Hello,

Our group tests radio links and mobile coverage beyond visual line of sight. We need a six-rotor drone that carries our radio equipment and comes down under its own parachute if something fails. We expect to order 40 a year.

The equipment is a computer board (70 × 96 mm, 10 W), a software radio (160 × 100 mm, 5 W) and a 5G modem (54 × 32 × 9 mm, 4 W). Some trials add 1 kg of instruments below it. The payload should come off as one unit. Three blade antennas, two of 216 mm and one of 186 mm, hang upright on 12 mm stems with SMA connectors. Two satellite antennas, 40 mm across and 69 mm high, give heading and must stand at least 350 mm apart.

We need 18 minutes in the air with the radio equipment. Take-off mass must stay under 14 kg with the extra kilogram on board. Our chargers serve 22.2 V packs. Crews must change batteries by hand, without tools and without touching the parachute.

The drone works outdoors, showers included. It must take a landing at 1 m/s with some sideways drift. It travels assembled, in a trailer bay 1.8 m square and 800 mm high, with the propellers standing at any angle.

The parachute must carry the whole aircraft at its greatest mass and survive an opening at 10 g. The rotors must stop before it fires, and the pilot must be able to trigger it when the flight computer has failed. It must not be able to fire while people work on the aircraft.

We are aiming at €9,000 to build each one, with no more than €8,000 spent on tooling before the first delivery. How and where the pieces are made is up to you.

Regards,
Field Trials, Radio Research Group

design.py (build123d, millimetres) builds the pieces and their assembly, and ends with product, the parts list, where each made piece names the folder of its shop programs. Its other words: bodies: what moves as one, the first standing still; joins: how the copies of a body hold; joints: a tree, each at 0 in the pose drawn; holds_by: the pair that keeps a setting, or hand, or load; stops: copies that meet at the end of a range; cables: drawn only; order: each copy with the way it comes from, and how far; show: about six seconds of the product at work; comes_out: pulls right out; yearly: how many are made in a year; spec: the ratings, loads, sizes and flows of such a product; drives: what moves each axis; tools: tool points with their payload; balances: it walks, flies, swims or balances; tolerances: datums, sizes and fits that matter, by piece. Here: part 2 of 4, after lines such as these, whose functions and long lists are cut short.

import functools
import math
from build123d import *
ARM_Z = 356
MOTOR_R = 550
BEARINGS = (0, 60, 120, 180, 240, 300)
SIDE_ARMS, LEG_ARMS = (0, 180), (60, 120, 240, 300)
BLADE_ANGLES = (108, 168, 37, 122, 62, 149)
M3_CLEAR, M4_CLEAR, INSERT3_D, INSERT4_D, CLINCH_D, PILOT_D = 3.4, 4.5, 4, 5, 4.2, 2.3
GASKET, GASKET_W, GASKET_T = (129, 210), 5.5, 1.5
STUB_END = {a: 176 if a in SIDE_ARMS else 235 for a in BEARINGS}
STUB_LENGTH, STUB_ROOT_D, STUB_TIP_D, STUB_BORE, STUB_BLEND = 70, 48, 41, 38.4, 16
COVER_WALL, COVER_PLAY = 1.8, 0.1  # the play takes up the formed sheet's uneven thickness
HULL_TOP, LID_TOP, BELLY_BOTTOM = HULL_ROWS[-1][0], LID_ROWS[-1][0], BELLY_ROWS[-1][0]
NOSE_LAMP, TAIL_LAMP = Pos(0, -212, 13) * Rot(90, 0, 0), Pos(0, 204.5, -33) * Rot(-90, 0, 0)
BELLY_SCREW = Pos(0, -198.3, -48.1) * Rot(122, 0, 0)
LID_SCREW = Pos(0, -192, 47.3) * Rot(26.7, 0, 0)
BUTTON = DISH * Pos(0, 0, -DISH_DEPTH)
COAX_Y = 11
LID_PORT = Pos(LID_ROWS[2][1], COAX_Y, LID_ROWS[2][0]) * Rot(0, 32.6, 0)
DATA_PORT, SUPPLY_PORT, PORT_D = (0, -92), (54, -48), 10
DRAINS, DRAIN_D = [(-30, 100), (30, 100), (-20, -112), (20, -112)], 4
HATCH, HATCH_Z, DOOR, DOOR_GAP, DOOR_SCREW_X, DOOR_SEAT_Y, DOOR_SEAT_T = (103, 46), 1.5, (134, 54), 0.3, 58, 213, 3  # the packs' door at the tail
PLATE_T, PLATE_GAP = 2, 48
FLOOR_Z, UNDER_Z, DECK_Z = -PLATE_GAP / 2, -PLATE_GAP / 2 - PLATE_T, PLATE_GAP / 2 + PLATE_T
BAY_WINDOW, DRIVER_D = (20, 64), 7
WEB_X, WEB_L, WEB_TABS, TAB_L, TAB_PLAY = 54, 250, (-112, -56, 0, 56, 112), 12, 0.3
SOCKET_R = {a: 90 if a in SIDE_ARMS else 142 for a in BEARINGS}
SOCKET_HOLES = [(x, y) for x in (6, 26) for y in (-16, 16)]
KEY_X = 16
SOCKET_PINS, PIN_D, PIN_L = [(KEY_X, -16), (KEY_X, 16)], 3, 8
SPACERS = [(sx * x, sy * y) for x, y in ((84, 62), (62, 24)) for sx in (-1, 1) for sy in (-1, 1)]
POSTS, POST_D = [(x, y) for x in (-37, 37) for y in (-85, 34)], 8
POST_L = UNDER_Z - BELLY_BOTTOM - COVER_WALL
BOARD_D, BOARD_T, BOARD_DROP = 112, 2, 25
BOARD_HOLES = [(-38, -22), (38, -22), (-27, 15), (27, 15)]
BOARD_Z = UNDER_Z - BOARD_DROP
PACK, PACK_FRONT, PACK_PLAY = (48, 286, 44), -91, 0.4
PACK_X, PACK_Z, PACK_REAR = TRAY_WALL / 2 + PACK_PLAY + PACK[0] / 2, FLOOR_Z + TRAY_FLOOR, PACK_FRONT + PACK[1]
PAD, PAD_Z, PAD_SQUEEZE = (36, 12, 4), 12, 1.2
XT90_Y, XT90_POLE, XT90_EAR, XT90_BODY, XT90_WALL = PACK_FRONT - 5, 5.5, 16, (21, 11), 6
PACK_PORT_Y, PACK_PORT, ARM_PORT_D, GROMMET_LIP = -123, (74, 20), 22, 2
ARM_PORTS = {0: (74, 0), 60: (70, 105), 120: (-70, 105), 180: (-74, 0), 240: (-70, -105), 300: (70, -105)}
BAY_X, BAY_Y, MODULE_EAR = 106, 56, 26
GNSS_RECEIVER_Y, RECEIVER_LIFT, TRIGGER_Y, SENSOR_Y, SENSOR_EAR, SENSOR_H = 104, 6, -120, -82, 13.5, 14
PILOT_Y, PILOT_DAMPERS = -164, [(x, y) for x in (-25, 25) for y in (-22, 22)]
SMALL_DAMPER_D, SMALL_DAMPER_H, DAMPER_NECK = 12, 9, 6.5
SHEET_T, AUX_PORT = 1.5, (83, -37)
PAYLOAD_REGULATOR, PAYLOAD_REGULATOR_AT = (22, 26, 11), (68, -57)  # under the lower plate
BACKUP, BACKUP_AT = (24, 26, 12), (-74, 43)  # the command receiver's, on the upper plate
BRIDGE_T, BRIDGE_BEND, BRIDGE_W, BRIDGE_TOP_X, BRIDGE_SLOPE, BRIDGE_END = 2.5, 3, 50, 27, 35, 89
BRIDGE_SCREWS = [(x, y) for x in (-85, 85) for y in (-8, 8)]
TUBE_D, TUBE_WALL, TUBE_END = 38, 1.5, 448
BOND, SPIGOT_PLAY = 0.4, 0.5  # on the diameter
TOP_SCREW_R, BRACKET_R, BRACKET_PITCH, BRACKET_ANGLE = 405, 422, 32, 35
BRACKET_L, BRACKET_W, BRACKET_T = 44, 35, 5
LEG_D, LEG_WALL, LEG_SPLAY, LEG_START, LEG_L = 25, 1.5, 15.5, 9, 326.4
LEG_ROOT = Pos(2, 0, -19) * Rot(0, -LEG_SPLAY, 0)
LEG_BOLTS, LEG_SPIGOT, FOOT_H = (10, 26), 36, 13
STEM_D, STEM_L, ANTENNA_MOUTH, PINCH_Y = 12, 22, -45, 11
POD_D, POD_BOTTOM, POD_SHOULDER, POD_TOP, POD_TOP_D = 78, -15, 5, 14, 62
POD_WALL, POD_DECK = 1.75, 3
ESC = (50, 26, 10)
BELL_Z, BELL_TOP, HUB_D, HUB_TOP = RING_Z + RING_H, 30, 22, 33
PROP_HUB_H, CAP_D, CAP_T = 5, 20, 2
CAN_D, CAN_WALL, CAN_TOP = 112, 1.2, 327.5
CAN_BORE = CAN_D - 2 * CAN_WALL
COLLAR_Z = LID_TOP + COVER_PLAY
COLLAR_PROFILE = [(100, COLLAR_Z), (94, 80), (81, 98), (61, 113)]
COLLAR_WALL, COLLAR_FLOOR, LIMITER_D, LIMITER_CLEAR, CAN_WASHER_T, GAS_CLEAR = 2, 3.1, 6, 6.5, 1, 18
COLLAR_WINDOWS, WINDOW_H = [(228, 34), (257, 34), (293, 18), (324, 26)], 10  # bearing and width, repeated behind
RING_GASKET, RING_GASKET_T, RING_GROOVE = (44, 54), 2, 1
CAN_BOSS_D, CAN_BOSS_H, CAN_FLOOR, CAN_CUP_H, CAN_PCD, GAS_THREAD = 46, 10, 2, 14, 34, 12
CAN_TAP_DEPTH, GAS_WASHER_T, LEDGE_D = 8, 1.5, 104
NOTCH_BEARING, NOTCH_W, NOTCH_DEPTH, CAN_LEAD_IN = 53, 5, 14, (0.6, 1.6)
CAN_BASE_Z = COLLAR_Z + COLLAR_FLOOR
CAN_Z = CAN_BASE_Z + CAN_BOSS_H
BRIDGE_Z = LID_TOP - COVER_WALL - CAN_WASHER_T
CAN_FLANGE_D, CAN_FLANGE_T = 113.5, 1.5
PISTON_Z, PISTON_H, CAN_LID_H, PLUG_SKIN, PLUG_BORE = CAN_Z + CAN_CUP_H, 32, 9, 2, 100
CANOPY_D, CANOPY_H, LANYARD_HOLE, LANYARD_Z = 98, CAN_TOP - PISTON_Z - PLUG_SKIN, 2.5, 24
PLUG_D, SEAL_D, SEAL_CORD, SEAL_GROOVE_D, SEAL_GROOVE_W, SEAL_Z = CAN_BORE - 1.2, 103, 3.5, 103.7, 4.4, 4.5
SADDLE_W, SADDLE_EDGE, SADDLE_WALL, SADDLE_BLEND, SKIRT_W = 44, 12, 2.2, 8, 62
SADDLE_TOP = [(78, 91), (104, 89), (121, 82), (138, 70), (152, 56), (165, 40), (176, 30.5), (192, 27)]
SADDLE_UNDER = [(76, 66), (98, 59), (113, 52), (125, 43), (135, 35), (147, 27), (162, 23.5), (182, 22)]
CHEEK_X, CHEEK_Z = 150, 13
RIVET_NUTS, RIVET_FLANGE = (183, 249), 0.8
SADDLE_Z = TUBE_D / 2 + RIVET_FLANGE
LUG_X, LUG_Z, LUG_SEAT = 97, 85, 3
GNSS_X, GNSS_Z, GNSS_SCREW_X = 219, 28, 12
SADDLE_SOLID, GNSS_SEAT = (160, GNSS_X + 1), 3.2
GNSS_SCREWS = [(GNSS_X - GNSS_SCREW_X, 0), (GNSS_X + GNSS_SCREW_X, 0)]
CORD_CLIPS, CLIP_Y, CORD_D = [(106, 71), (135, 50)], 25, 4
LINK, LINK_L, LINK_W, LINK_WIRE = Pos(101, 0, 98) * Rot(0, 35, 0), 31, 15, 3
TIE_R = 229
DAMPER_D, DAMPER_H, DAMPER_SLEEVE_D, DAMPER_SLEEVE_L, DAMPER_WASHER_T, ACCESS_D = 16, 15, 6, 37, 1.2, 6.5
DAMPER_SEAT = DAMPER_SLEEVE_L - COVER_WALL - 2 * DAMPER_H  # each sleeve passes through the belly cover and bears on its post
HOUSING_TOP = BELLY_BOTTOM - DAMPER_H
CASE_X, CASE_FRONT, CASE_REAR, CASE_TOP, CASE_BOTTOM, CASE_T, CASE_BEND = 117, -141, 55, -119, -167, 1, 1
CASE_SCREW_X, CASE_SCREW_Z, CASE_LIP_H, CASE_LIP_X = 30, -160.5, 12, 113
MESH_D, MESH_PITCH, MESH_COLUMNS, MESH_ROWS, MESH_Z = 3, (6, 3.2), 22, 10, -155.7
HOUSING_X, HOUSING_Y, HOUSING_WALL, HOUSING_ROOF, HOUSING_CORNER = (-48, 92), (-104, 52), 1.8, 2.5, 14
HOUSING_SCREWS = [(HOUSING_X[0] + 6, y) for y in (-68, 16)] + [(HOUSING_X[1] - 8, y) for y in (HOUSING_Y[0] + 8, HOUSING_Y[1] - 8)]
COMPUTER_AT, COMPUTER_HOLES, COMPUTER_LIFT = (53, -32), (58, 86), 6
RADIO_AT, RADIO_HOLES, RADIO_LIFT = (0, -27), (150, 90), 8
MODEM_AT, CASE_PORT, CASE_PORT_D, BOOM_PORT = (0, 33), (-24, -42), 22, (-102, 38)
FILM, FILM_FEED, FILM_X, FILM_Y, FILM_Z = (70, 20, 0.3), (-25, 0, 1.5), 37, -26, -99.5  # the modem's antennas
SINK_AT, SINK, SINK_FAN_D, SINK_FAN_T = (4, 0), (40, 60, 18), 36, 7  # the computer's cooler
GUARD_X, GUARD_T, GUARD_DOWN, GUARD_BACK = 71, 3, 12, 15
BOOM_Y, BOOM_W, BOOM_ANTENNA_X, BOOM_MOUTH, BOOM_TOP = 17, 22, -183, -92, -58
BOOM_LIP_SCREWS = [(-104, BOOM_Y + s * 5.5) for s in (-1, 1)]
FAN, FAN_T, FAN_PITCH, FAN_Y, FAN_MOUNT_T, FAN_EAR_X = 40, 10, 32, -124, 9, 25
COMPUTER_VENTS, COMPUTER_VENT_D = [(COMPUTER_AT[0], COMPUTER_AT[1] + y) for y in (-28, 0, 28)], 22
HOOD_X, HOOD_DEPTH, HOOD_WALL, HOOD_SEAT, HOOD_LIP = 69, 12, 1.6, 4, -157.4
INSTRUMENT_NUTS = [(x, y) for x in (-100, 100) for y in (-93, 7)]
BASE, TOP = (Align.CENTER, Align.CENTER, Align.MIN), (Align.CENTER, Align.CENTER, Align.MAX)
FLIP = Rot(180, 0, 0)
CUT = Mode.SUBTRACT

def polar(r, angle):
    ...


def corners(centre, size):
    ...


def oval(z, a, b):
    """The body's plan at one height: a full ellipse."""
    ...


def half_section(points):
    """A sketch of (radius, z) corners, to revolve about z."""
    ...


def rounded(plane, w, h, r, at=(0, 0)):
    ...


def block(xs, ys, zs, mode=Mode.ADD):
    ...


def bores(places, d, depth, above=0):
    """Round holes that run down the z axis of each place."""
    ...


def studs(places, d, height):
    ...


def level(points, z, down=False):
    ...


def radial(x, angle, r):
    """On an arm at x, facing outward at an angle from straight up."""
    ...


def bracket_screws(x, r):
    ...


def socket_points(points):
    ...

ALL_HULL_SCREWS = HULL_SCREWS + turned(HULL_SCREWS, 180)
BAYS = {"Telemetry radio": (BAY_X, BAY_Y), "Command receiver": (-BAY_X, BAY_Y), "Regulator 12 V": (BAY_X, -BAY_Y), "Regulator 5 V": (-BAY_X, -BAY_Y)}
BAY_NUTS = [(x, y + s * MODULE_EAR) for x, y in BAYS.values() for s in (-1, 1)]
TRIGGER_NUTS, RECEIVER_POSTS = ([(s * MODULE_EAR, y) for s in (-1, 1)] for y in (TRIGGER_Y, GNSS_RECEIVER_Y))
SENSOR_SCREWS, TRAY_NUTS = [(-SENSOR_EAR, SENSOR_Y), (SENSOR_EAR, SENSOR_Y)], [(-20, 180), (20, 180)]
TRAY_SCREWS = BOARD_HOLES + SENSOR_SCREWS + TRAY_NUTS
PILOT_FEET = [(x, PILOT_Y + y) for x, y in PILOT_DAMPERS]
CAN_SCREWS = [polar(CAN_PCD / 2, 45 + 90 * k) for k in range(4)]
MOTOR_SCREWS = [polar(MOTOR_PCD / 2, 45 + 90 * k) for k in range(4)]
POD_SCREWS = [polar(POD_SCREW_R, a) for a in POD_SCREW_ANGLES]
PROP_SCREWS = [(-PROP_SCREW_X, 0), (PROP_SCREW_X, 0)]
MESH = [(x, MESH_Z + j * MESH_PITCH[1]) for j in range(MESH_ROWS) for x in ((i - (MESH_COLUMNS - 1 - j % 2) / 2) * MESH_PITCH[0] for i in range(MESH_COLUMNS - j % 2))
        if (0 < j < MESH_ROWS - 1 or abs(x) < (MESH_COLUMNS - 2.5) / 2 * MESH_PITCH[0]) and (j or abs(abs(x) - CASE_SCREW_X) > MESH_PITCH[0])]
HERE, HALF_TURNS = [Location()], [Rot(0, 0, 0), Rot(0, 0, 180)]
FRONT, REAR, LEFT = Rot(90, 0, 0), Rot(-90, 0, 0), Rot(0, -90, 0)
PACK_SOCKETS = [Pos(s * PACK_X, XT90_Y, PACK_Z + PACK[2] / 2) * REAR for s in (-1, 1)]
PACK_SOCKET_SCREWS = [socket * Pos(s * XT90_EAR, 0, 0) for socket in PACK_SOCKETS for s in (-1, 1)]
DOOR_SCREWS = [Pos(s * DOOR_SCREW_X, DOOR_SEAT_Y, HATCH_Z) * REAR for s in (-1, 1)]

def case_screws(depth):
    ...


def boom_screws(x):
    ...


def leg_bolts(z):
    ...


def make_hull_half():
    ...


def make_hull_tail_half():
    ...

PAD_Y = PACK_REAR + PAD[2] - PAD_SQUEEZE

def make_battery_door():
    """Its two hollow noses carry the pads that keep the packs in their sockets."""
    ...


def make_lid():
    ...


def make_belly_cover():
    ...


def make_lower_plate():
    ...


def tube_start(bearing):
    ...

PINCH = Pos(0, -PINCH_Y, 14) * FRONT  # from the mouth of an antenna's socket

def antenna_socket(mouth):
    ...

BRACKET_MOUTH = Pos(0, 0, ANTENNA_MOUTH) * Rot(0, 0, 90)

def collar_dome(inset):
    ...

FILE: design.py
def make_collar():
    seat = CAN_D / 2 + 0.5
    gasket_groove = make_sleeve(RING_GASKET[0] - 0.4, RING_GASKET[1] + 0.4, COLLAR_Z, COLLAR_Z + RING_GROOVE)
    with BuildPart() as collar:
        revolve(collar_dome(0), Axis.Z)
        revolve(collar_dome(COLLAR_WALL), Axis.Z, mode=CUT)
        studs([Pos(0, 0, COLLAR_Z)], 2 * (seat + COLLAR_WALL - 0.4), COLLAR_PROFILE[-1][1] - 1 - COLLAR_Z)
        # a ledge under the canister's rim steadies it
        bores([Pos(0, 0, CAN_BASE_Z) * FLIP], LEDGE_D, 60)
        bores([Pos(0, 0, CAN_Z - 0.2) * FLIP], 2 * seat, 60)
        chamfer(collar.edges().filter_by(GeomType.CIRCLE).group_by(Axis.Z)[-1].sort_by(SortBy.RADIUS)[0], 0.6)
        for bearing, width in COLLAR_WINDOWS:
            for turn in HALF_TURNS:
                extrude(rounded(Plane(turn * Rot(0, 0, bearing) * Plane.YZ.offset(80).location), width, 2 * WINDOW_H, 3, (0, LID_TOP)), 25, mode=CUT)
        # lugs under the saddles, and the floor's holes
        for s in (-1, 1):
            block((s * 90, s * (LUG_X + 6)), (-6, 6), (LUG_Z - 11, LUG_Z))
        bores(level([(-LUG_X, 0), (LUG_X, 0)], LUG_Z), INSERT4_D, 11)
        bores(level(CAN_SCREWS, CAN_BASE_Z), LIMITER_CLEAR, COLLAR_FLOOR)
        bores([Pos(0, 0, CAN_BASE_Z)], GAS_CLEAR, COLLAR_FLOOR)
        # a foam ring seals the lid's holes, and each pocket outside it drains over the lid
        add(gasket_groove, mode=CUT)
        bores(level([polar(40, 60 * k) for k in range(6)], CAN_BASE_Z), 24, COLLAR_FLOOR)
        with Locations((0, 0, COLLAR_Z)), PolarLocations(seat - 1, 6):
            Box(12, DRAIN_D, COLLAR_FLOOR + 1, align=BASE, mode=CUT)
    return collar.part


def saddle_ridge(inset, end):
    """The saddle's rounded back, set in by a wall."""
    top = [(x - inset * f, z - inset * g) for (x, z), (f, g) in zip(SADDLE_TOP, ((0, 1), (0.2, 1), (0.5, 0.9), (0.7, 0.8), (0.8, 0.7), (0.8, 0.7), (0.5, 0.9), (0, 1)))]
    with BuildPart() as ridge:
        with BuildSketch(Plane.XZ):
            with BuildLine():
                Spline(*top, tangents=((1, 0), (1, 0)))
                Polyline(top[-1], (end, top[-1][1]), (end, 0), (top[0][0], 0), top[0])
            make_face()
        extrude(amount=SADDLE_W / 2 - inset, both=True)
        fillet([e for e in ridge.edges() if e.bounding_box().min.Z > 1 and e.bounding_box().size.X > 1], SADDLE_EDGE - inset)
    return ridge.part


def saddle_cheeks():
    """They reach down over the arm, and deepen the saddle's neck."""
    with BuildPart() as cheeks:
        with BuildSketch(Plane.XZ):
            Polygon((CHEEK_X, 30), (CHEEK_X, 23), (CHEEK_X + 20, CHEEK_Z), (GNSS_X - 20, CHEEK_Z), (GNSS_X, SADDLE_Z + 1), (GNSS_X, 23), (175, 24), align=None)
        extrude(amount=SADDLE_W / 2 + 0.3, both=True)
        block((0, GNSS_X), (-COAX_Y - 4, COAX_Y + 4), (0, 40), CUT)
        with Locations(Pos(STUB_END[0] + 0.5, 0, 0) * LEFT):
            Cylinder(TUBE_D / 2 + 0.3, 80, align=TOP, mode=CUT)
            Cone(STUB_TIP_D / 2 + 0.5, STUB_TIP_D / 2 + 4.5, 40, align=BASE, mode=CUT)
    return cheeks.part


def make_saddle():
    outside, cheeks = saddle_ridge(0, GNSS_X), saddle_cheeks()
    # hollow underneath, but solid at its low end save for the way of the antenna lead
    with BuildPart() as hollow:
        add(saddle_ridge(SADDLE_WALL, GNSS_X))
        for side in ((-SADDLE_W, COAX_Y - 3), (COAX_Y + 3, SADDLE_W)):
            block(SADDLE_SOLID, side, (0, LUG_Z + 5), CUT)
    with BuildPart() as saddle:
        # the ridge blends into a skirt that lies on the collar
        extrude(rounded(Plane.XY.offset(COLLAR_Z), 34, SKIRT_W, 3, (LUG_X, 0)), 40)
        revolve(collar_dome(-1.5), Axis.Z, mode=Mode.INTERSECT)
        add(outside)
        fillet([e for e in saddle.edges().filter_by(GeomType.BSPLINE) if LUG_X - 12 < e.center().X < LUG_X + 3 and 1 < abs(e.center().Y) < SADDLE_W / 2 + 0.1 and e.length < 30], SADDLE_BLEND)
        studs([Pos(GNSS_X, 0, SADDLE_Z)], SADDLE_W + 1, GNSS_Z - SADDLE_Z)
        extrude(rounded(Plane.XY.offset(SADDLE_Z), 26, 15, 7, (RIVET_NUTS[1] - 5, 0)), 3.2)
        with Locations(*[(x, s * (CLIP_Y - 2), z) for x, z in CORD_CLIPS for s in (-1, 1)]):
            Box(11, 13, 11)
        add(hollow.part, mode=CUT)
        with BuildSketch(Plane.XZ):
            with BuildLine():
                Spline(*SADDLE_UNDER)
                Polyline(SADDLE_UNDER[-1], (SADDLE_UNDER[-1][0] + 1, SADDLE_Z), (270, SADDLE_Z), (270, -1), (SADDLE_UNDER[0][0], -1), SADDLE_UNDER[0])
            make_face()
        extrude(amount=40, both=True, mode=CUT)
        add(cheeks)
        bores(level(GNSS_SCREWS, GNSS_Z - GNSS_SEAT), 7, 10)
        studs([Pos(RIVET_NUTS[0], 0, SADDLE_Z)], 11, GNSS_Z - SADDLE_Z)
        studs([Pos(LUG_X, 0, LUG_Z)], 11, LUG_SEAT + 1)
        revolve(collar_dome(-0.3), Axis.Z, mode=CUT)
        bores([Pos(0, 0, COLLAR_Z + 0.5)], 2 * (COLLAR_PROFILE[0][0] + 0.5), 20)
        seats = [Pos(RIVET_NUTS[0], 0, GNSS_Z), Pos(LUG_X, 0, LUG_Z + LUG_SEAT)]
        bores(seats, 9.5, 0, 8)
        bores([*seats, Pos(RIVET_NUTS[1], 0, GNSS_Z)], M4_CLEAR, 10)
        bores(level(GNSS_SCREWS, GNSS_Z), M3_CLEAR, GNSS_SEAT)
        extrude(rounded(Plane.XY.offset(GNSS_Z), 16, 7, 3, (GNSS_X - 4, COAX_Y)), SADDLE_Z - GNSS_Z, mode=CUT)
        # the clips only stow the strop, which pulls out through their slits
        for x, z in CORD_CLIPS:
            for s in (-1, 1):
                bores([Pos(x, s * CLIP_Y, z + 6)], CORD_D + 1, 12)
                block((x - 1.5, x + 1.5), (s * CLIP_Y, s * SADDLE_W), (z - 6, z + 6), CUT)
    return saddle.part


def make_canister_tube():
    with BuildPart() as tube:
        with BuildSketch():
            Circle(CAN_D / 2)
            Circle(CAN_BORE / 2, mode=CUT)
        extrude(amount=CAN_TOP - CAN_Z)
        # lead-in for the O-rings; two open notches let the bridle out
        with Locations((0, 0, CAN_TOP - CAN_Z)):
            Cone(CAN_BORE / 2, CAN_BORE / 2 + CAN_LEAD_IN[0], CAN_LEAD_IN[1], align=TOP, mode=CUT)
        with BuildSketch(Plane.YZ):
            with Locations((0, CAN_TOP - CAN_Z)):
                SlotOverall(2 * NOTCH_DEPTH, NOTCH_W, rotation=90)
        extrude(amount=CAN_D, both=True, mode=CUT)
    return tube.part


CUP_D, CUP_BORE = CAN_BORE - BOND, 105


def make_canister_base():
    top, floor = CAN_BOSS_H + CAN_CUP_H, CAN_BOSS_H + CAN_FLOOR
    with BuildPart() as base:
        revolve(half_section([(GAS_THREAD / 2, 0), (CAN_BOSS_D / 2, 0), (CAN_BOSS_D / 2, CAN_BOSS_H), (CUP_D / 2, CAN_BOSS_H), (CUP_D / 2, top - 0.4), (CUP_D / 2 - 0.4, top),
                              (CUP_BORE / 2, top), (CUP_BORE / 2, floor), (GAS_THREAD / 2, floor)]), Axis.Z)
        # blind, so that no gas passes the screws
        bores(level(CAN_SCREWS, 0, True), 4, CAN_TAP_DEPTH)
        bores(level(CAN_SCREWS, 0, True), 3.3, CAN_TAP_DEPTH + 1.5)
    return base.part


def sealed_wall(height):
    """The outside of a plug, with its O-ring's groove."""
    r, low, high = PLUG_D / 2, SEAL_Z - SEAL_GROOVE_W / 2, SEAL_Z + SEAL_GROOVE_W / 2
    return [(r, low), (SEAL_GROOVE_D / 2, low), (SEAL_GROOVE_D / 2, high), (r, high), (r, height - 0.5), (r - 0.5, height), (PLUG_BORE / 2, height)]


LANYARD = Pos(PLUG_D / 2, 0, LANYARD_Z) * Rot(0, 90, 0)
LID_EYE_Z = 3.5


def make_piston():
    with BuildPart() as piston:
        revolve(half_section([(0, 0), (PLUG_D / 2 - 0.5, 0), (PLUG_D / 2, 0.5), *sealed_wall(PISTON_H), (PLUG_BORE / 2, PLUG_SKIN), (0, PLUG_SKIN)]), Axis.Z)
        # for the knot of its lanyard
        with Locations(LANYARD):
            CounterSinkHole(LANYARD_HOLE / 2, 3.5, 6, 90)
    return piston.part


def make_canister_lid():
    """Its flange stops it on the tube and stands out to be lifted by."""
    with BuildPart() as lid:
        revolve(half_section([(0, -CAN_FLANGE_T), (CAN_FLANGE_D / 2, -CAN_FLANGE_T), (CAN_FLANGE_D / 2, 0), (PLUG_D / 2, 0), *sealed_wall(CAN_LID_H), (PLUG_BORE / 2, 0), (0, 0)]), Axis.Z)
        # pull lips, tongues that close the notches above the bridle, and the eye of its lanyard
        for s in (-1, 1):
            extrude(rounded(Plane.XY, 12, 16, 3, (s * (CAN_FLANGE_D / 2 - 3), 0)), -CAN_FLANGE_T)
            block((s * (CAN_BORE / 2 + 0.2), s * CAN_FLANGE_D / 2), (0.3 - NOTCH_W / 2, NOTCH_W / 2 - 0.3), (0, CAN_LID_H))
        extrude(rounded(Plane.XZ.offset(-2), 8, 2 * LID_EYE_Z + 1, 3, (0, LID_EYE_Z - 0.5)), 4)
        bores([Pos(0, -2, LID_EYE_Z) * FRONT], LANYARD_HOLE, 4)
    return lid.part


# ================================================================ payload
def channel(plane, left, right, web, tips):
    """The section of a sheet bent to a U: outside sizes, web and tips as heights."""
    way, depth = math.copysign(1, tips - web), abs(tips - web)
    with BuildSketch(plane) as section:
        with Locations(((left + right) / 2, tips)):
            RectangleRounded(right - left, 2 * depth, CASE_BEND + CASE_T)
            RectangleRounded(right - left - 2 * CASE_T, 2 * (depth - CASE_T), CASE_BEND, mode=CUT)
        with Locations(((left + right) / 2, tips + way * depth)):
            Rectangle(right - left + 2, 2 * depth, mode=CUT)
    return section.sketch


COMPUTER_POSTS, RADIO_POSTS = corners(COMPUTER_AT, COMPUTER_HOLES), corners(RADIO_AT, RADIO_HOLES)
FAN_FEET = [(s * FAN_EAR_X, FAN_Y + FAN_MOUNT_T / 2) for s in (-1, 1)]
FAN_AXIS = Pos(0, FAN_Y, CASE_BOTTOM + CASE_T + FAN / 2) * FRONT
FAN_SCREWS = [FAN_AXIS * Pos(s * FAN_PITCH / 2, s * FAN_PITCH / 2, 0) for s in (-1, 1)]
COVER_HOLES = [(HOUSING_SCREWS + BOOM_LIP_SCREWS, M3_CLEAR), (COMPUTER_POSTS, CLINCH_D), (COMPUTER_VENTS, COMPUTER_VENT_D), ([CASE_PORT], CASE_PORT_D), ([BOOM_PORT], PORT_D), (POSTS, ACCESS_D)]
TRAY_FRONT, TRAY_REAR, TRAY_TOP = CASE_FRONT + CASE_T, CASE_REAR - CASE_T, CASE_TOP - CASE_T - 0.3


def make_radio_cover():
    with BuildPart() as cover:
        extrude(channel(Plane.YZ, CASE_FRONT, CASE_REAR, CASE_TOP, CASE_BOTTOM), CASE_X, both=True)
        # the front is perforated; the rear likewise
        with BuildSketch(Plane.XZ):
            with Locations(*MESH):
                Circle(MESH_D / 2)
        extrude(amount=-CASE_FRONT + 1, both=True, mode=CUT)
        bores(case_screws(0), M3_CLEAR, CASE_T)
        for points, d in COVER_HOLES:
            bores(level(points, CASE_TOP), d, CASE_T)
    return cover.part


def make_radio_tray():
    corner = CASE_T + CASE_BEND
    with BuildPart() as tray:
        extrude(channel(Plane.XZ.offset(-TRAY_FRONT - corner), -CASE_X, CASE_X, CASE_BOTTOM, TRAY_TOP), -(TRAY_REAR - TRAY_FRONT - 2 * corner))
        extrude(channel(Plane.YZ, TRAY_FRONT, TRAY_REAR, CASE_BOTTOM, CASE_BOTTOM + CASE_LIP_H), CASE_LIP_X, both=True)
        bores(case_screws(CASE_T) + boom_screws(-CASE_X) + level(RADIO_POSTS + INSTRUMENT_NUTS, CASE_BOTTOM, True), CLINCH_D, CASE_T)
        bores(level(FAN_FEET, CASE_BOTTOM, True), M3_CLEAR, CASE_T)
        # a long key reaches the four damper screws, and the payload comes off whole
        bores(level(POSTS, CASE_BOTTOM, True), ACCESS_D, CASE_T)
    return tray.part


def make_fan_mount():
    floor = CASE_BOTTOM + CASE_T
    with BuildPart() as mount:
        extrude(rounded(Plane(FAN_AXIS), FAN, FAN, 1), -FAN_MOUNT_T)
        block((-FAN_EAR_X - 4.5, FAN_EAR_X + 4.5), (FAN_Y, FAN_Y + FAN_MOUNT_T), (floor, floor + 7))
        bores([FAN_AXIS], FAN - 3, FAN_MOUNT_T)
        bores(FAN_SCREWS, PILOT_D, FAN_MOUNT_T)
        bores(level(FAN_FEET, floor, True), INSERT3_D, 7)
    return mount.part


POWER_PORT = Pos(HOUSING_X[1], -12, -104) * Rot(0, 90, 0)


def make_computer_housing():
    middle = (sum(HOUSING_X) / 2, sum(HOUSING_Y) / 2)
    w, h, rim = HOUSING_X[1] - HOUSING_X[0], HOUSING_Y[1] - HOUSING_Y[0], Plane.XY.offset(CASE_TOP)
    with BuildPart() as housing:
        extrude(rounded(rim, w, h, HOUSING_CORNER, middle), HOUSING_TOP - CASE_TOP)
        fillet(housing.edges().group_by(Axis.Z)[-1], 3)
        extrude(rounded(rim, w - 2 * HOUSING_WALL, h - 2 * HOUSING_WALL, HOUSING_CORNER - HOUSING_WALL, middle), HOUSING_TOP - CASE_TOP - HOUSING_ROOF, mode=CUT)
        studs(level(HOUSING_SCREWS, CASE_TOP), 9.5, HOUSING_TOP - CASE_TOP - 2)
        bores(level(HOUSING_SCREWS, CASE_TOP, True), INSERT3_D, 8)
        # seats of the dampers and the grommets
        studs(level(POSTS, HOUSING_TOP - DAMPER_SEAT), DAMPER_D, DAMPER_SEAT - 1)
        bores(level(POSTS, HOUSING_TOP), DAMPER_SLEEVE_D + 3, DAMPER_SEAT)
        bores([Pos(*DATA_PORT, HOUSING_TOP - COVER_WALL)], PORT_D + 6, 2)
        bores([Pos(*DATA_PORT, HOUSING_TOP), POWER_PORT], PORT_D, 3)
        # a hood over the vents at either end, open below
        for x, y, out in ((-20.5, HOUSING_Y[0], -1), (49.5, HOUSING_Y[1], 1)):
            block((x - 14, x + 14), (y - out, y + 7.6 * out), (-108, -90))
            block((x - 12.4, x + 12.4), (y, y + 6 * out), (-109, -91.6), CUT)
        vents = [(-31 + 6 * i + 3 * (j % 2), -106 + 4 * j) for i in range(4) for j in range(4)]
        bores([Pos(x, HOUSING_Y[0], z) * FRONT for x, z in vents] + [Pos(x + 70, HOUSING_Y[1], z) * REAR for x, z in vents], 3.2, 3)
    return housing.part


def corner_guard(side):
    """The angle that lies on a front corner of the case."""
    with BuildPart() as guard:
        block((side * GUARD_X, side * (CASE_X + GUARD_T)), (CASE_FRONT - GUARD_T, CASE_FRONT + GUARD_BACK), (CASE_TOP - GUARD_DOWN, CASE_TOP + GUARD_T))
        fillet(guard.edges().filter_by(Axis.X).group_by(Axis.Z)[-1].sort_by(Axis.Y)[0], 2.5)
        block((-CASE_X - 0.2, CASE_X + 0.2), (CASE_FRONT - 0.2, 0), (CASE_BOTTOM, CASE_TOP), CUT)
    return guard.part


def make_corner_guard():
    return corner_guard(-1)


def make_right_corner_guard():
    return corner_guard(1)


BOOM_SOCKET = Pos(BOOM_ANTENNA_X, BOOM_Y, BOOM_MOUTH)


def make_antenna_boom():
    x, foot = BOOM_ANTENNA_X, -CASE_X - GUARD_T
    with BuildPart() as boom:
        with BuildSketch(Plane.XZ.offset(-BOOM_Y)) as side:
            Polygon((foot, -137), (-CASE_X, -137), (-CASE_X, CASE_TOP), (-97, CASE_TOP), (-97, CASE_TOP + GUARD_T), (-109, -104), (x + 8, BOOM_TOP), (x - 11, BOOM_TOP),
                    (x - 11, BOOM_MOUTH), (x + 15, BOOM_MOUTH), align=None)
        extrude(amount=BOOM_W / 2, both=True)
        fillet(boom.edges().filter_by(Axis.Z).group_by(Axis.X)[0], 6)
        block((foot, -CASE_X), (BOOM_Y, CASE_REAR - 3), (-137, CASE_TOP))
        # pocket in the back
        with BuildSketch(Plane.XZ.offset(-BOOM_Y - BOOM_W / 2)):
            Polygon((-122, -129), (-114, -104.5), (x + 14, -66), (x + 14, -87), align=None)
        extrude(amount=BOOM_W - 3, mode=CUT)
        antenna_socket(BOOM_SOCKET)
        bores(boom_screws(foot), 4, GUARD_T)
        bores(level(BOOM_LIP_SCREWS, CASE_TOP, True), INSERT3_D, 6)
    return boom.part


def make_case_hood():
    """Glued over the perforation at either end of the case, and open below."""
    top = CASE_TOP - CASE_T - CASE_BEND
    with BuildPart() as hood:
        block((-HOOD_X, HOOD_X), (CASE_FRONT - HOOD_DEPTH - HOOD_WALL, CASE_FRONT), (HOOD_LIP, top))
        fillet(hood.edges().filter_by(Axis.X).group_by(Axis.Z)[-1].sort_by(Axis.Y)[0], 2.5)
        block((HOOD_SEAT - HOOD_X, HOOD_X - HOOD_SEAT), (CASE_FRONT - HOOD_DEPTH, CASE_FRONT + 1), (HOOD_LIP - 1, top - HOOD_SEAT), CUT)
        # room for a driver at the case's screws
        bores(case_screws(0)[:2], DRIVER_D + 1, 0, 20)
    return hood.part


# ================================================================ bought parts
def make_screw(d, length, head_d, head_h, key, button=True):
    with BuildPart() as screw:
        with BuildSketch(Plane.XZ):
            with BuildLine():
                Polyline((0, head_h), (0, -length), (d * 0.38, -length), (d / 2, d * 0.12 - length), (d / 2, 0), (head_d / 2, 0), (head_d / 2, head_h * (0.15 if button else 0.9)))
                crown = head_d * (0.26 if button else 0.45)
                if button:
                    RadiusArc((head_d / 2, head_h * 0.15), (crown, head_h), -head_d / 2)
                else:
                    Line((head_d / 2, head_h * 0.9), (crown, head_h))
                Line((crown, head_h), (0, head_h))
            make_face()
        revolve(axis=Axis.Z)
        with BuildSketch(Plane.XY.offset(head_h)):
            RegularPolygon(key / 2, 6, major_radius=False)
        extrude(amount=-0.55 * head_h, mode=CUT)
    return screw.part


def make_button_screw(d, length):
    return make_screw(d, length, 1.9 * d, 0.55 * d, d / 2 + 0.5)


def make_countersunk_screw():
    with BuildPart() as screw:
        revolve(half_section([(0, 0), (0, -10), (1.2, -10), (1.5, -9.7), (1.5, -1.86), (3.36, 0)]), Axis.Z)
        with BuildSketch():
            RegularPolygon(1, 6, major_radius=False)
        extrude(amount=-1.3, mode=CUT)
    return screw.part


def make_tapping_screw(length):
    with BuildPart() as screw:
        revolve(half_section([(0, 2.4), (0, -length), (0.3, -length), (1.45, 2.3 - length), (1.45, 0), (2.75, 0), (2.75, 1.4), (1.8, 2.4)]), Axis.Z)
        with BuildSketch(Plane.XY.offset(2.4)):
            Rectangle(3, 0.7)
            Rectangle(0.7, 3)
        extrude(amount=-1.3, mode=CUT)
    return screw.part


def make_round(*points):
    with BuildPart() as part:
        revolve(half_section(points), Axis.Z)
    return part.part


def make_sleeve(bore, d, low, high):
    return make_round((bore / 2, low), (d / 2, low), (d / 2, high), (bore / 2, high))


def make_grommet(d, panel, lead_d=None):
    bore, hole, lip = lead_d / 2 if lead_d else d / 2 - GROMMET_LIP, d / 2, d / 2 + GROMMET_LIP - 0.8
    return make_round((bore, -1.5), (hole, -1.5), (lip, -0.5), (lip, 0), (hole, 0), (hole, panel), (lip + 0.8, panel), (lip + 0.8, panel + 1), (lip, panel + 1.5), (bore, panel + 1.5))


def make_edge_strip():
    """A rubber channel laid round the window of the pack leads."""
    outline = lambda z, more: rounded(Plane.XY.offset(z), PACK_PORT[0] + 2 * more, PACK_PORT[1] + 2 * more, 5 + more)
    with BuildPart() as strip:
        extrude(outline(-1.5, GROMMET_LIP - 0.8), 1.5)
        extrude(outline(0, 0), PLATE_T)
        extrude(outline(PLATE_T, GROMMET_LIP), 1.5)
        extrude(outline(-1.5, -GROMMET_LIP), PLATE_T + 3, mode=CUT)
    return strip.part


def make_panel_nut():
    with BuildPart() as nut:
        with BuildSketch():
            RegularPolygon(7, 6, major_radius=False)
            Circle(6, mode=CUT)
        extrude(amount=2.5)
    return nut.part


def make_gas_generator():
    with BuildPart() as cartridge:
        thread_end = GAS_WASHER_T + CAN_BOSS_H + CAN_FLOOR
        revolve(half_section([(0, -2), (8, -2), (8, 0), (GAS_THREAD / 2, 0), (GAS_THREAD / 2, thread_end), (4, thread_end), (4, thread_end + 4), (0, thread_end + 4)]), Axis.Z)
        with BuildSketch(Plane.XY.offset(-2)):
            RegularPolygon(7, 6, major_radius=False)
        extrude(amount=-18)
    return cartridge.part


def make_lock_nut():
    with BuildPart() as nut:
        with BuildSketch():
            RegularPolygon(2.75, 6, major_radius=False)
        extrude(amount=2.4)
        with Locations((0, 0, 2.4)):
            Cone(2.6, 2.2, 1.6, align=BASE)
        bores([Pos(0, 0, 4)], 3, 4)
    return nut.part


def make_spacer(length):
    with BuildPart() as spacer:
        with BuildSketch():
            RegularPolygon(2.75, 6, major_radius=False)
        extrude(amount=length)
        bores([Pos(0, 0, length), FLIP], 3, 9)
    return spacer.part


def make_payload_damper():
    """A hollow silicone ball, threaded on a sleeve."""
    r, bore, h = DAMPER_D / 2, DAMPER_SLEEVE_D / 2, DAMPER_H
    return make_round((bore, 0), (r - 1, 0), (r - 1, 2), (r, h / 3), (r, 2 * h / 3), (r - 1, h - 2), (r - 1, h), (bore, h), (bore, h - 2), (r - 2, h / 2), (bore, 2))


def make_controller_damper():
    """A hollow silicone ball, buttoned into the plate and the tray."""
    r, neck, lip, h, top = SMALL_DAMPER_D / 2, DAMPER_NECK / 2, DAMPER_NECK / 2 + 1, SMALL_DAMPER_H, SMALL_DAMPER_H + SHEET_T
    return make_round((1.2, -PLATE_T - 1.5), (neck, -PLATE_T - 1.5), (lip, -PLATE_T), (neck, -PLATE_T), (neck, 0), (lip, 0), (r, h / 3), (r, 2 * h / 3), (lip, h), (neck, h),
                      (neck, top), (lip, top), (neck, top + 1.5), (1.2, top + 1.5), (1.2, h - 1), (r - 1.2, h / 2), (1.2, 1))


def make_spring_pin():
    with BuildPart() as pin:
        Cylinder(PIN_D / 2, PIN_L, align=TOP)
        chamfer(pin.edges().filter_by(GeomType.CIRCLE), 0.3)
        bores(HERE, PIN_D - 1.2, PIN_L)
        block((0, PIN_D), (-0.15, 0.15), (-PIN_L, 0), CUT)
    return pin.part


def make_gasket():
    with BuildPart() as gasket:
        extrude(oval(0, *GASKET), GASKET_T, dir=(0, 0, 1))
        extrude(oval(0, *[v - GASKET_W for v in GASKET]), GASKET_T, dir=(0, 0, 1), mode=CUT)
    return gasket.part

def make_thumb_screw():
    return make_round((0, -9), (1.6, -9), (2, -8.6), (2, 0), (4, 0), (4, 4), (7.5, 4), (8, 4.5), (8, 7.5), (7.5, 8), (0, 8))


LINK_R, LINK_RUN = (LINK_W - LINK_WIRE) / 2, LINK_L - LINK_W


def make_quick_link():
    with BuildPart() as link:
        for x, arc in ((0, 180), (-LINK_RUN, -180)):
            with BuildSketch(Plane.YZ.offset(x)) as wire:
                with Locations((0, LINK_R)):
                    Circle(LINK_WIRE / 2)
            revolve(wire.sketch, Axis((x, 0, 0), (0, arc, 0)), 180)
        studs([Pos(0, 0, s * LINK_R) * LEFT for s in (-1, 1)], LINK_WIRE, LINK_RUN)
        with BuildSketch(Plane.YZ.offset(-3)):
            with Locations((0, LINK_R)):
                RegularPolygon(2.5, 6, major_radius=False)
        extrude(amount=6 - LINK_RUN)
    return link.part


def make_canopy():
    return make_round((0, 0), (CANOPY_D / 2, 0), (CANOPY_D / 2, CANOPY_H), (10, CANOPY_H), (10, CANOPY_H - CAN_LID_H), (0, CANOPY_H - CAN_LID_H))


def make_o_ring():
    with BuildPart() as ring:
        Torus((SEAL_D + SEAL_CORD) / 2, SEAL_CORD / 2)
    return ring.part


def make_eye_bolt():
    with BuildPart() as bolt:
        revolve(half_section([(0, -16), (2, -16), (2, 0), (4.5, 0), (4.5, 1.5), (2.5, 3), (0, 3)]), Axis.Z)
        with Locations(Pos(0, 0, 7.5) * FRONT):
            Torus(5, 1.4)
    return bolt.part


def make_foot():
    with BuildPart() as foot:
        Cylinder(LEG_D / 2, FOOT_H, align=TOP)
        fillet(foot.edges().sort_by(Axis.Z)[0], 9)
        Cylinder(LEG_D / 2 - LEG_WALL + 0.4, 14, align=BASE)
        bores([Pos(0, 0, 14)], 15, 14)
    return foot.part


def make_cord_loop():
    with BuildPart() as loop:
        with Locations(Rot(0, 90, 0)):
            Torus(22.2, 1.4)
        with Locations(Pos(0, 0, -27.5) * FRONT):
            Torus(4.6, 1.2)
    return loop.part


def make_module(width, height, sockets):
    """A cased board with two ears along y, and keyed sockets on top."""
    with BuildPart() as module:
        extrude(rounded(Plane.XY, width, 2 * MODULE_EAR - 8, 2), height)
        extrude(rounded(Plane.XY, 8, 2 * MODULE_EAR + 8, 3), 2)
        bores(level([(0, -MODULE_EAR), (0, MODULE_EAR)], 2), M3_CLEAR, 2)
        with Locations(*level(sockets, height)):
            Box(8, 5, 3, align=BASE)
    return module.part


PILOT_H, PILOT_SOCKETS = 17, [(x, y) for y in (-20, -9, 2, 13) for x in (-12, 0, 12)]


def make_flight_controller():
    with BuildPart() as unit:
        extrude(rounded(Plane.XY, 39, 54, 3), PILOT_H)
        with Locations(*level(PILOT_SOCKETS, PILOT_H)):
            Box(9, 4.5, 2, align=BASE)
    return unit.part


def make_speed_controller():
    with BuildPart() as unit:
        extrude(rounded(Plane.XY, *ESC[:2], 2), ESC[2] - 3)
        with Locations(*[Pos(ESC[0] / 2 - 9, y, ESC[2] - 4) * LEFT for y in (-5, 5)]):
            Cylinder(4, 16)
        # keyed sockets for the supply and the motor
        block((-ESC[0] / 2, -ESC[0] / 2 + 12), (-8, 8), (0, ESC[2]))
        block((-8, 8), (-ESC[1] / 2, -5), (0, ESC[2]))
    return unit.part


def make_current_sensor():
    with BuildPart() as sensor:
        Box(2 * SENSOR_EAR + 7, 12, SENSOR_H, align=TOP)
        extrude(rounded(Plane.XZ, 20, 7, 3, (0, -8)), 6, both=True, mode=CUT)
        bores(level([(-SENSOR_EAR, 0), (SENSOR_EAR, 0)], 0), 3, 7)
    return sensor.part


def make_pack():
    """Cased, with its plug at the front and a bail at the rear."""
    grip, nose = 0.04, Plane.XZ
    with BuildPart() as pack:
        Box(*PACK, align=(Align.CENTER, Align.MIN, Align.MIN))
        fillet(pack.edges(), 2)
        extrude(rounded(nose, *XT90_BODY, 2, (0, PACK[2] / 2)), PACK_FRONT - XT90_Y - 2)
        extrude(rounded(nose, XT90_BODY[0] - 2 + grip, XT90_BODY[1] - 2 + grip, 1.5, (0, PACK[2] / 2)), PACK_FRONT - XT90_Y + 8)
        chamfer(pack.edges().group_by(Axis.Y)[0], 1)
        with BuildSketch(Plane.XY.offset(10)):
            with Locations((0, PACK[1] + 6)):
                RectangleRounded(36, 22, 4)
                RectangleRounded(30, 16, 2, mode=CUT)
        extrude(amount=3)
    return pack.part


def make_pack_socket():
    """XT90 panel socket."""
    with BuildPart() as socket:
        extrude(rounded(Plane.XY.offset(-14), *XT90_BODY, 2), 16)
        extrude(rounded(Plane.XY, 2 * XT90_EAR + 6.4, XT90_BODY[1] + 3, 3), 2)
        extrude(rounded(Plane.XY.offset(-8), XT90_BODY[0] - 2, XT90_BODY[1] - 2, 1.5), 10, mode=CUT)
        bores(level([(-XT90_EAR, 0), (XT90_EAR, 0)], 2), M3_CLEAR, 2)
    return socket.part


BUTTON_L, SAFETY_L, SAFETY_PIN_D, SAFETY_PIN_L = 18, 30, 3, 22


def make_push_switch():
    return make_round((0, -BUTTON_L), (6, -BUTTON_L), (6, 0), (7.5, 0), (7.5, 0.8), (6.5, 1.6), (4.8, 1.6), (4.8, 2.4), (0, 2.4))


def make_safety_switch():
    """So long that it stands on the trigger if the lid is put on the wrong way round."""
    bore = SAFETY_PIN_D / 2 + 0.05
    return make_round((0, -SAFETY_L), (6, -SAFETY_L), (6, 0), (7.5, 0), (7.5, 0.8), (6.5, 1.6), (bore + 0.5, 1.6), (bore, 1), (bore, 4 - SAFETY_PIN_L), (bore + 0.6, 3.4 - SAFETY_PIN_L),
                      (bore + 0.6, -SAFETY_PIN_L), (0, -SAFETY_PIN_L))


def make_safety_pin():
    r = SAFETY_PIN_D / 2
    shank = make_round((0, -SAFETY_PIN_L), (r - 0.5, -SAFETY_PIN_L), (r, 1 - SAFETY_PIN_L), (r, 0), (3, 0), (3, 7), (6, 9), (6, 12), (0, 12))
    with BuildPart() as pin:
        add(shank)
        # its sprung ball catches behind a step in the switch
        with Locations((0, r - 0.3, 4.4 - SAFETY_PIN_L)):
            Sphere(0.8)
    return pin.part


def make_lamp():
    with BuildPart() as lamp:
        Cylinder(2.5, 8.6, align=BASE)
        fillet(lamp.edges().sort_by(Axis.Z)[-1], 2.4)
        Cylinder(2.9, 1, align=BASE)
        block((-1.5, 1.5), (-0.25, 0.25), (-4, 0))
    return lamp.part


def make_satellite_antenna():
    with BuildPart() as antenna:
        Cone(20, 16.5, 69, align=BASE)
        fillet(antenna.edges().sort_by(Axis.Z)[-1], 2.5)
        bores(level([(-GNSS_SCREW_X, 0), (GNSS_SCREW_X, 0)], 0, True), 3, 7)
    return antenna.part


def make_blade_antenna(neck, length, width, shoulder, rib=0):
    """Hangs from z = 0; its stem ends in an SMA jack, and may run on down the blade as a tapered rib."""
    with BuildPart() as antenna:
        revolve(half_section([(0, -neck - 2), (STEM_D / 2, -neck - 2), (STEM_D / 2, STEM_L), (3.175, STEM_L), (3.175, STEM_L + 6), (0, STEM_L + 6)]), Axis.Z)
        extrude(rounded(Plane.XY.offset(-length), width, 11, 5, (3, 0)), length - neck - shoulder)
        fillet(antenna.edges().group_by(Axis.Z)[0], 3)
        extrude(rounded(Plane.XY.offset(-neck), width / 2, 10, 3, (2.5 + width / 4, 0)), -shoulder - 1)
        if rib:
            with Locations((0, 0, -neck - 2)):
                Cone(4, STEM_D / 2 + 1.5, rib, align=TOP)
    return antenna.part


SMA_L, ARM_PLUG_L = 33, 12


def make_board_unit(size, holes, parts):
    """A bought board with its mounting holes and the blocks that stand on it."""
    with BuildPart() as unit:
        extrude(rounded(Plane.XY, *size, 3), 1.6)
        for at, w, h, height in parts:
            extrude(rounded(Plane.XY, w, h, 1, at), height)
        bores(level(corners((0, 0), holes), 1.6), 3.2, 1.6)
    return unit.part


def make_computer():
    """Its own fan lies in the top of its heat sink, and draws air from under the housing's roof."""
    board = make_board_unit((70, 96), COMPUTER_HOLES, [(SINK_AT, *SINK), ((-27, 0), 14, 60, 12)])
    with BuildPart() as computer:
        add(board)
        with BuildSketch(Plane.XY.offset(SINK[2])):
            with Locations(SINK_AT):
                Circle(SINK_FAN_D / 2)
                Circle(SINK_FAN_D / 4, mode=CUT)
                with PolarLocations(3 * SINK_FAN_D / 8, 7):
                    Rectangle(SINK_FAN_D / 3, 4, rotation=20, mode=CUT)
        extrude(amount=-SINK_FAN_T, mode=CUT)
    return computer.part


def make_modem_antenna():
    """A film that sticks to the inside of the plastic housing; its lead is soldered to the feed."""
    with BuildPart() as antenna:
        extrude(rounded(Plane.XY, *FILM[:2], 1), FILM[2])
        extrude(rounded(Plane.XY, 6, 4, 1, FILM_FEED[:2]), FILM_FEED[2])
    return antenna.part


def make_fan():
    with BuildPart() as fan:
        extrude(rounded(Plane.XY, FAN, FAN, 3), FAN_T)
        with BuildSketch():
            Circle(18.5)
            Circle(9, mode=CUT)
            with PolarLocations(14, 7):
                Rectangle(12, 4, rotation=20, mode=CUT)
        extrude(amount=FAN_T, mode=CUT)
        bores(level(corners((0, 0), (FAN_PITCH, FAN_PITCH)), FAN_T), M3_CLEAR, FAN_T)
    return fan.part


def make_brick(w, h, height, r):
    with BuildPart() as brick:
        Box(w, h, height, align=BASE)
        fillet(brick.edges().filter_by(Axis.Y), r)
    return brick.part


# ================================================================ where each copy stands, about the aircraft's centre
CRAFT = Pos(0, 0, ARM_Z)
ARM = {a: Rot(0, 0, a) for a in BEARINGS}
PODS = [ARM[a] * Pos(MOTOR_R, 0, 0) for a in BEARINGS]
MOTORS = [p * Pos(0, 0, POD_TOP) for p in PODS]
ROTORS = [m * Rot(0, 0, blade - a) for m, blade, a in zip(MOTORS, BLADE_ANGLES, BEARINGS)]
BRACKETS = {a: ARM[a] * Pos(BRACKET_R, 0, 0) for a in BEARINGS}
LEGS = [BRACKETS[a] * LEG_ROOT * Pos(0, 0, -LEG_START) for a in LEG_ARMS]
MOUTHS = [BRACKETS[a] * BRACKET_MOUTH for a in SIDE_ARMS] + [BOOM_SOCKET]
PILOT_Z, RECEIVER_Z = FLOOR_Z + SMALL_DAMPER_H + SHEET_T, -FLOOR_Z + RECEIVER_LIFT
COMPUTER_Z, RADIO_Z = CASE_TOP - CASE_T + COMPUTER_LIFT, CASE_BOTTOM + RADIO_LIFT
FILMS = [Pos(FILM_X, HOUSING_Y[0] + HOUSING_WALL, FILM_Z) * REAR, Pos(HOUSING_X[0] + HOUSING_WALL, FILM_Y, FILM_Z) * Rot(0, 0, -90) * REAR]
SAFETY = HALF_TURNS[1] * BUTTON * Pos(0, 0, COVER_PLAY)
SEAT_BOTTOM = HOUSING_TOP - DAMPER_SEAT


def each(outer, inner):
    return [a * b for a in outer for b in inner]


PLACES = {
    "Hull half": HERE, "Hull tail half": HERE, "Lid": HERE, "Belly cover": HERE, "Lid gasket": [Pos(0, 0, HULL_TOP)],
    "Hull insert": level(ALL_HULL_SCREWS, UNDER_Z), "Hull screw": level(ALL_HULL_SCREWS, FLOOR_Z), "Belly screw": each(HALF_TURNS, [BELLY_SCREW * Pos(0, 0, COVER_PLAY)]),
    "Lid screw": each(HALF_TURNS, [LID_SCREW * Pos(0, 0, COVER_PLAY)]),
    "Cover grommet": each([*each(HALF_TURNS, [LID_PORT]), POWER_PORT, Pos(*DATA_PORT, HOUSING_TOP), Pos(*DATA_PORT, BELLY_BOTTOM + COVER_WALL), Pos(*SUPPLY_PORT, BELLY_BOTTOM + COVER_WALL)], [Pos(0, 0, -COVER_WALL)]),
    "Status lamp": [NOSE_LAMP], "Tail lamp": [TAIL_LAMP], "Arming button": [BUTTON * Pos(0, 0, COVER_PLAY)], "Safety switch": [SAFETY], "Safety pin": [SAFETY * Pos(0, 0, 1.6)],
    "Button nut": each(HALF_TURNS, [BUTTON * Pos(0, 0, -COVER_WALL - COVER_PLAY) * FLIP]),
    "Battery door": HERE, "Door insert": DOOR_SCREWS, "Door screw": each(DOOR_SCREWS, [Pos(0, 0, DOOR_SEAT_T)]),
    "Lower plate": [Pos(0, 0, UNDER_Z)], "Upper plate": [Pos(0, 0, -FLOOR_Z)],
    "Plate nut": level(BAY_NUTS + TRAY_NUTS, UNDER_Z, True), "Deck nut": level(TRIGGER_NUTS + BRIDGE_SCREWS, -FLOOR_Z, True), "Deck standoff": level(RECEIVER_POSTS, -FLOOR_Z),
    "Arm grommet": level(ARM_PORTS.values(), UNDER_Z), "Edge strip": [Pos(0, PACK_PORT_Y, UNDER_Z)],
    "Root socket": [ARM[a] * Pos(SOCKET_R[a], 0, 0) for a in BEARINGS], "Frame spacer": level(SPACERS, FLOOR_Z),
    "Frame web": [Pos(s * WEB_X - SHEET_T / 2, 0, 0) * Plane.YZ.location for s in (-1, 1)],
    "Socket pin": level(socket_points(SOCKET_PINS), UNDER_Z, True) + level(socket_points(SOCKET_PINS), DECK_Z),
    "Lower frame screw, thread lock": level(socket_points(SOCKET_HOLES) + SPACERS, UNDER_Z, True), "Upper frame screw, thread lock": level(socket_points(SOCKET_HOLES) + SPACERS, DECK_Z),
    "Key screw, thread lock": level(socket_points([(KEY_X, 0)]), DECK_Z),
    "Canister bridge": HERE, "Bridge screw": level(BRIDGE_SCREWS, DECK_Z + BRIDGE_T),
    "Payload post": level(POSTS, UNDER_Z - POST_L), "Post screw, thread lock": level(POSTS, FLOOR_Z),
    "Battery tray": HERE, "Tray screw": level(TRAY_SCREWS, PACK_Z - 0.14), "Tray insert": PACK_SOCKET_SCREWS,
    "Board spacer": level(BOARD_HOLES, BOARD_Z), "Distribution board": [Pos(0, 0, BOARD_Z - BOARD_T)], "Board screw": level(BOARD_HOLES, BOARD_Z - BOARD_T, True),
    "Plate grommet": level([(-AUX_PORT[0], AUX_PORT[1]), AUX_PORT], UNDER_Z), "Battery pad": [Pos(s * PACK_X, PAD_Y, PAD_Z) * FRONT for s in (-1, 1)],
    "Flight battery": level([(-PACK_X, PACK_FRONT), (PACK_X, PACK_FRONT)], PACK_Z),
    "Battery socket": PACK_SOCKETS, "Socket screw": each(PACK_SOCKET_SCREWS, [Pos(0, 0, 2)]),
    **{name: [Pos(*at, FLOOR_Z)] for name, at in BAYS.items()},
    "Satellite receiver": [Pos(0, GNSS_RECEIVER_Y, RECEIVER_Z) * Rot(0, 0, 90)], "Parachute trigger": [Pos(0, TRIGGER_Y, DECK_Z) * Rot(0, 0, 90)],
    "Current sensor": [Pos(0, SENSOR_Y, UNDER_Z)],
    "Module screw": level(BAY_NUTS, FLOOR_Z + 2) + level(TRIGGER_NUTS, DECK_Z + 2) + level(RECEIVER_POSTS, RECEIVER_Z + 2),
    "Controller damper": level(PILOT_FEET, FLOOR_Z), "Controller tray": [Pos(0, PILOT_Y, PILOT_Z - SHEET_T)],
    "Flight controller": [Pos(0, PILOT_Y, PILOT_Z)],
    "Side arm": [ARM[a] * Pos(tube_start(a), 0, 0) for a in SIDE_ARMS], "Diagonal arm": [ARM[a] * Pos(tube_start(a), 0, 0) for a in LEG_ARMS],
    "Cord loop": [ARM[a] * Pos(TIE_R, 0, 0) for a in LEG_ARMS[2:]],
    "Rivet nut": each(HALF_TURNS, level([(x, 0) for x in RIVET_NUTS], TUBE_D / 2)),
    "Motor pod": PODS,
    "Pod screw": each(ARM.values(), [radial(TOP_SCREW_R, 0, TUBE_D / 2)]), "Bracket screw": each(BRACKETS.values(), bracket_screws(0, TUBE_D / 2 + BRACKET_T)),
    "Pod cover": each(PODS, [Pos(0, 0, POD_BOTTOM)]), "Cover screw": each(PODS, level(POD_SCREWS, POD_BOTTOM, True)),
    "Speed controller": each(PODS, [Pos(0, 0, POD_BOTTOM + SHEET_T)]),
    "Motor washer": each(PODS, level(MOTOR_SCREWS, POD_TOP - POD_DECK, True)), "Motor screw, thread lock": each(PODS, level(MOTOR_SCREWS, POD_TOP - POD_DECK - 0.5, True)),
    "Motor base": MOTORS, "Motor stator": MOTORS, "Magnet ring": ROTORS, "Motor bell": ROTORS,
    "Propeller CCW": each(ROTORS[::2], [Pos(0, 0, HUB_TOP)]), "Propeller CW": each(ROTORS[1::2], [Pos(0, 0, HUB_TOP)]),
    "Propeller cap": each(ROTORS, [Pos(0, 0, HUB_TOP + PROP_HUB_H)]), "Propeller screw, thread lock": each(ROTORS, level(PROP_SCREWS, HUB_TOP + PROP_HUB_H + CAP_T)),
    "Leg socket": [BRACKETS[a] for a in LEG_ARMS], "Leg": LEGS, "Foot": each(LEGS, [Pos(0, 0, -LEG_L)]),
    "Leg bolt": each(LEGS, leg_bolts(0)), "Leg nut": each(each(LEGS, leg_bolts(0)), [Pos(0, 0, -LEG_D) * FLIP]),
    "Antenna bracket": [BRACKETS[a] for a in SIDE_ARMS], "Antenna insert": each(MOUTHS, [PINCH]), "Antenna screw": each(MOUTHS, [PINCH * Pos(0, 0, 6 + STEM_D / 2 - PINCH_Y)]),
    "Long antenna": [MOUTHS[0] * Rot(0, 0, -90), MOUTHS[2]], "Short antenna": [MOUTHS[1] * Rot(0, 0, 90)], "Antenna plug": [BOOM_SOCKET * Pos(0, 0, STEM_L)],
    "Arm plug": each(MOUTHS[:2], [Pos(0, 0, STEM_L)]),
    "Collar": HERE, "Collar gasket": [Pos(0, 0, COLLAR_Z + RING_GROOVE)], "Saddle": HALF_TURNS, "Collar insert": each(HALF_TURNS, [Pos(LUG_X, 0, LUG_Z)]),
    "Collar screw": each(HALF_TURNS, [Pos(LUG_X, 0, LUG_Z + LUG_SEAT)]), "Quick link": each(HALF_TURNS, [LINK]),
    "Eye bolt": each(HALF_TURNS, [Pos(RIVET_NUTS[0], 0, GNSS_Z)]), "Saddle screw": each(HALF_TURNS, [Pos(RIVET_NUTS[1], 0, SADDLE_Z + 3.2)]),
    "Satellite antenna": each(HALF_TURNS, [Pos(GNSS_X, 0, GNSS_Z)]),
    "Satellite antenna screw": each(HALF_TURNS, level(GNSS_SCREWS, GNSS_Z - GNSS_SEAT, True)),
    "Canister tube": [Pos(0, 0, CAN_Z) * Rot(0, 0, NOTCH_BEARING)], "Canister base": [Pos(0, 0, CAN_BASE_Z)],
    "Gas generator": [Pos(0, 0, CAN_BASE_Z - GAS_WASHER_T)], "Sealing washer": [Pos(0, 0, CAN_BASE_Z - GAS_WASHER_T)],
    "Canister sleeve": level(CAN_SCREWS, LID_TOP - COVER_WALL), "Canister washer": level(CAN_SCREWS, LID_TOP - COVER_WALL, True),
    "Canister screw, nylon patch": level(CAN_SCREWS, BRIDGE_Z, True),
    "Piston": [Pos(0, 0, PISTON_Z)], "Canopy": [Pos(0, 0, PISTON_Z + PLUG_SKIN)], "Canister lid": [Pos(0, 0, CAN_TOP) * Rot(0, 0, NOTCH_BEARING) * FLIP],
    "Canister seal": [Pos(0, 0, PISTON_Z + SEAL_Z), Pos(0, 0, CAN_TOP - SEAL_Z)],
    "Payload damper": level(POSTS, HOUSING_TOP) + level(POSTS, SEAT_BOTTOM - DAMPER_H), "Damper sleeve": level(POSTS, SEAT_BOTTOM - DAMPER_H),
    "Damper washer": level(POSTS, SEAT_BOTTOM - DAMPER_H, True), "Damper screw": level(POSTS, SEAT_BOTTOM - DAMPER_H - DAMPER_WASHER_T, True),
    "Computer housing": HERE, "Housing insert": level(HOUSING_SCREWS, CASE_TOP, True), "Housing screw": level(HOUSING_SCREWS, CASE_TOP - CASE_T, True),
    "Radio cover": HERE, "Radio tray": HERE, "Case grommet": level([BOOM_PORT], CASE_TOP - CASE_T), "USB grommet": level([CASE_PORT], CASE_TOP - CASE_T),
    "Case nut": each(case_screws(2 * CASE_T) + boom_screws(CASE_T - CASE_X), [FLIP]) + level(INSTRUMENT_NUTS, CASE_BOTTOM + CASE_T),
    "Case screw, thread lock": case_screws(0), "Boom screw": boom_screws(-CASE_X - GUARD_T),
    "Computer standoff": level(COMPUTER_POSTS, CASE_TOP - CASE_T), "Radio standoff": level(RADIO_POSTS, CASE_BOTTOM),
    "Computer": [Pos(*COMPUTER_AT, COMPUTER_Z)], "Software radio": [Pos(*RADIO_AT, RADIO_Z)], "Modem": [Pos(*MODEM_AT, CASE_TOP)], "Modem antenna": FILMS,
    "Payload board screw": level(COMPUTER_POSTS, COMPUTER_Z + 1.6) + level(RADIO_POSTS, RADIO_Z + 1.6),
    "Fan": [FAN_AXIS], "Fan screw": each(FAN_SCREWS, [Pos(0, 0, FAN_T)]), "Fan mount": HERE,
    "Mount insert": level(FAN_FEET, CASE_BOTTOM + CASE_T, True), "Mount screw": level(FAN_FEET, CASE_BOTTOM, True),
    "Boom insert": level(BOOM_LIP_SCREWS, CASE_TOP, True), "Boom lip screw": level(BOOM_LIP_SCREWS, CASE_TOP - CASE_T, True),
    "Corner guard": HERE, "Right corner guard": HERE, "Antenna boom": HERE, "Case hood": [Location(), Pos(0, CASE_FRONT + CASE_REAR, 0) * Rot(0, 0, 180)],
    "Payload regulator": [Pos(*PAYLOAD_REGULATOR_AT, UNDER_Z) * FLIP], "Receiver backup": [Pos(*BACKUP_AT, DECK_Z)],
}


def placed(name, piece):
    return [CRAFT * place * piece for place in PLACES[name]]


if __name__ == "__main__":
    m3x6, m3x8, m4x10 = make_button_screw(3, 6), make_button_screw(3, 8), make_button_screw(4, 10)
    tapping, insert_m3, insert_m4 = make_tapping_screw(9.5), make_sleeve(3, INSERT3_D, -4, 0), make_sleeve(4, INSERT4_D, -6, 0)
    clinch_m3 = make_round((1.5, -0.9), (2.1, -0.9), (2.1, 0), (3.15, 0), (3.15, 1.5), (1.5, 1.5))
    assembly = Compound(children=[
        *placed("Hull half", make_hull_half()),  # Hull half
        *placed("Hull tail half", make_hull_tail_half()),  # Hull tail half
        *placed("Lid", make_lid()),  # Lid
        *placed("Belly cover", make_belly_cover()),  # Belly cover
        *placed("Hull insert", insert_m3),  # Hull insert
        *placed("Hull screw", m3x6),  # Hull screw
        *placed("Belly screw", tapping),  # Belly screw
        *placed("Lid screw", tapping),  # Lid screw
        *placed("Lid gasket", make_gasket()),  # Lid gasket
        *placed("Cover grommet", make_grommet(PORT_D, COVER_WALL, 3)),  # Cover grommet
        *placed("Battery door", make_battery_door()),  # Battery door
        *placed("Door insert", insert_m4),  # Door insert
        *placed("Door screw", make_thumb_screw()),  # Door screw
        *placed("Status lamp", make_lamp()),  # Status lamp
        *placed("Tail lamp", make_lamp()),  # Tail lamp
        *placed("Arming button", make_push_switch()),  # Arming button
        *placed("Safety switch", make_safety_switch()),  # Safety switch
        *placed("Safety pin", make_safety_pin()),  # Safety pin
        *placed("Button nut", make_panel_nut()),  # Button nut
        *placed("Lower plate", make_lower_plate()),  # Lower plate
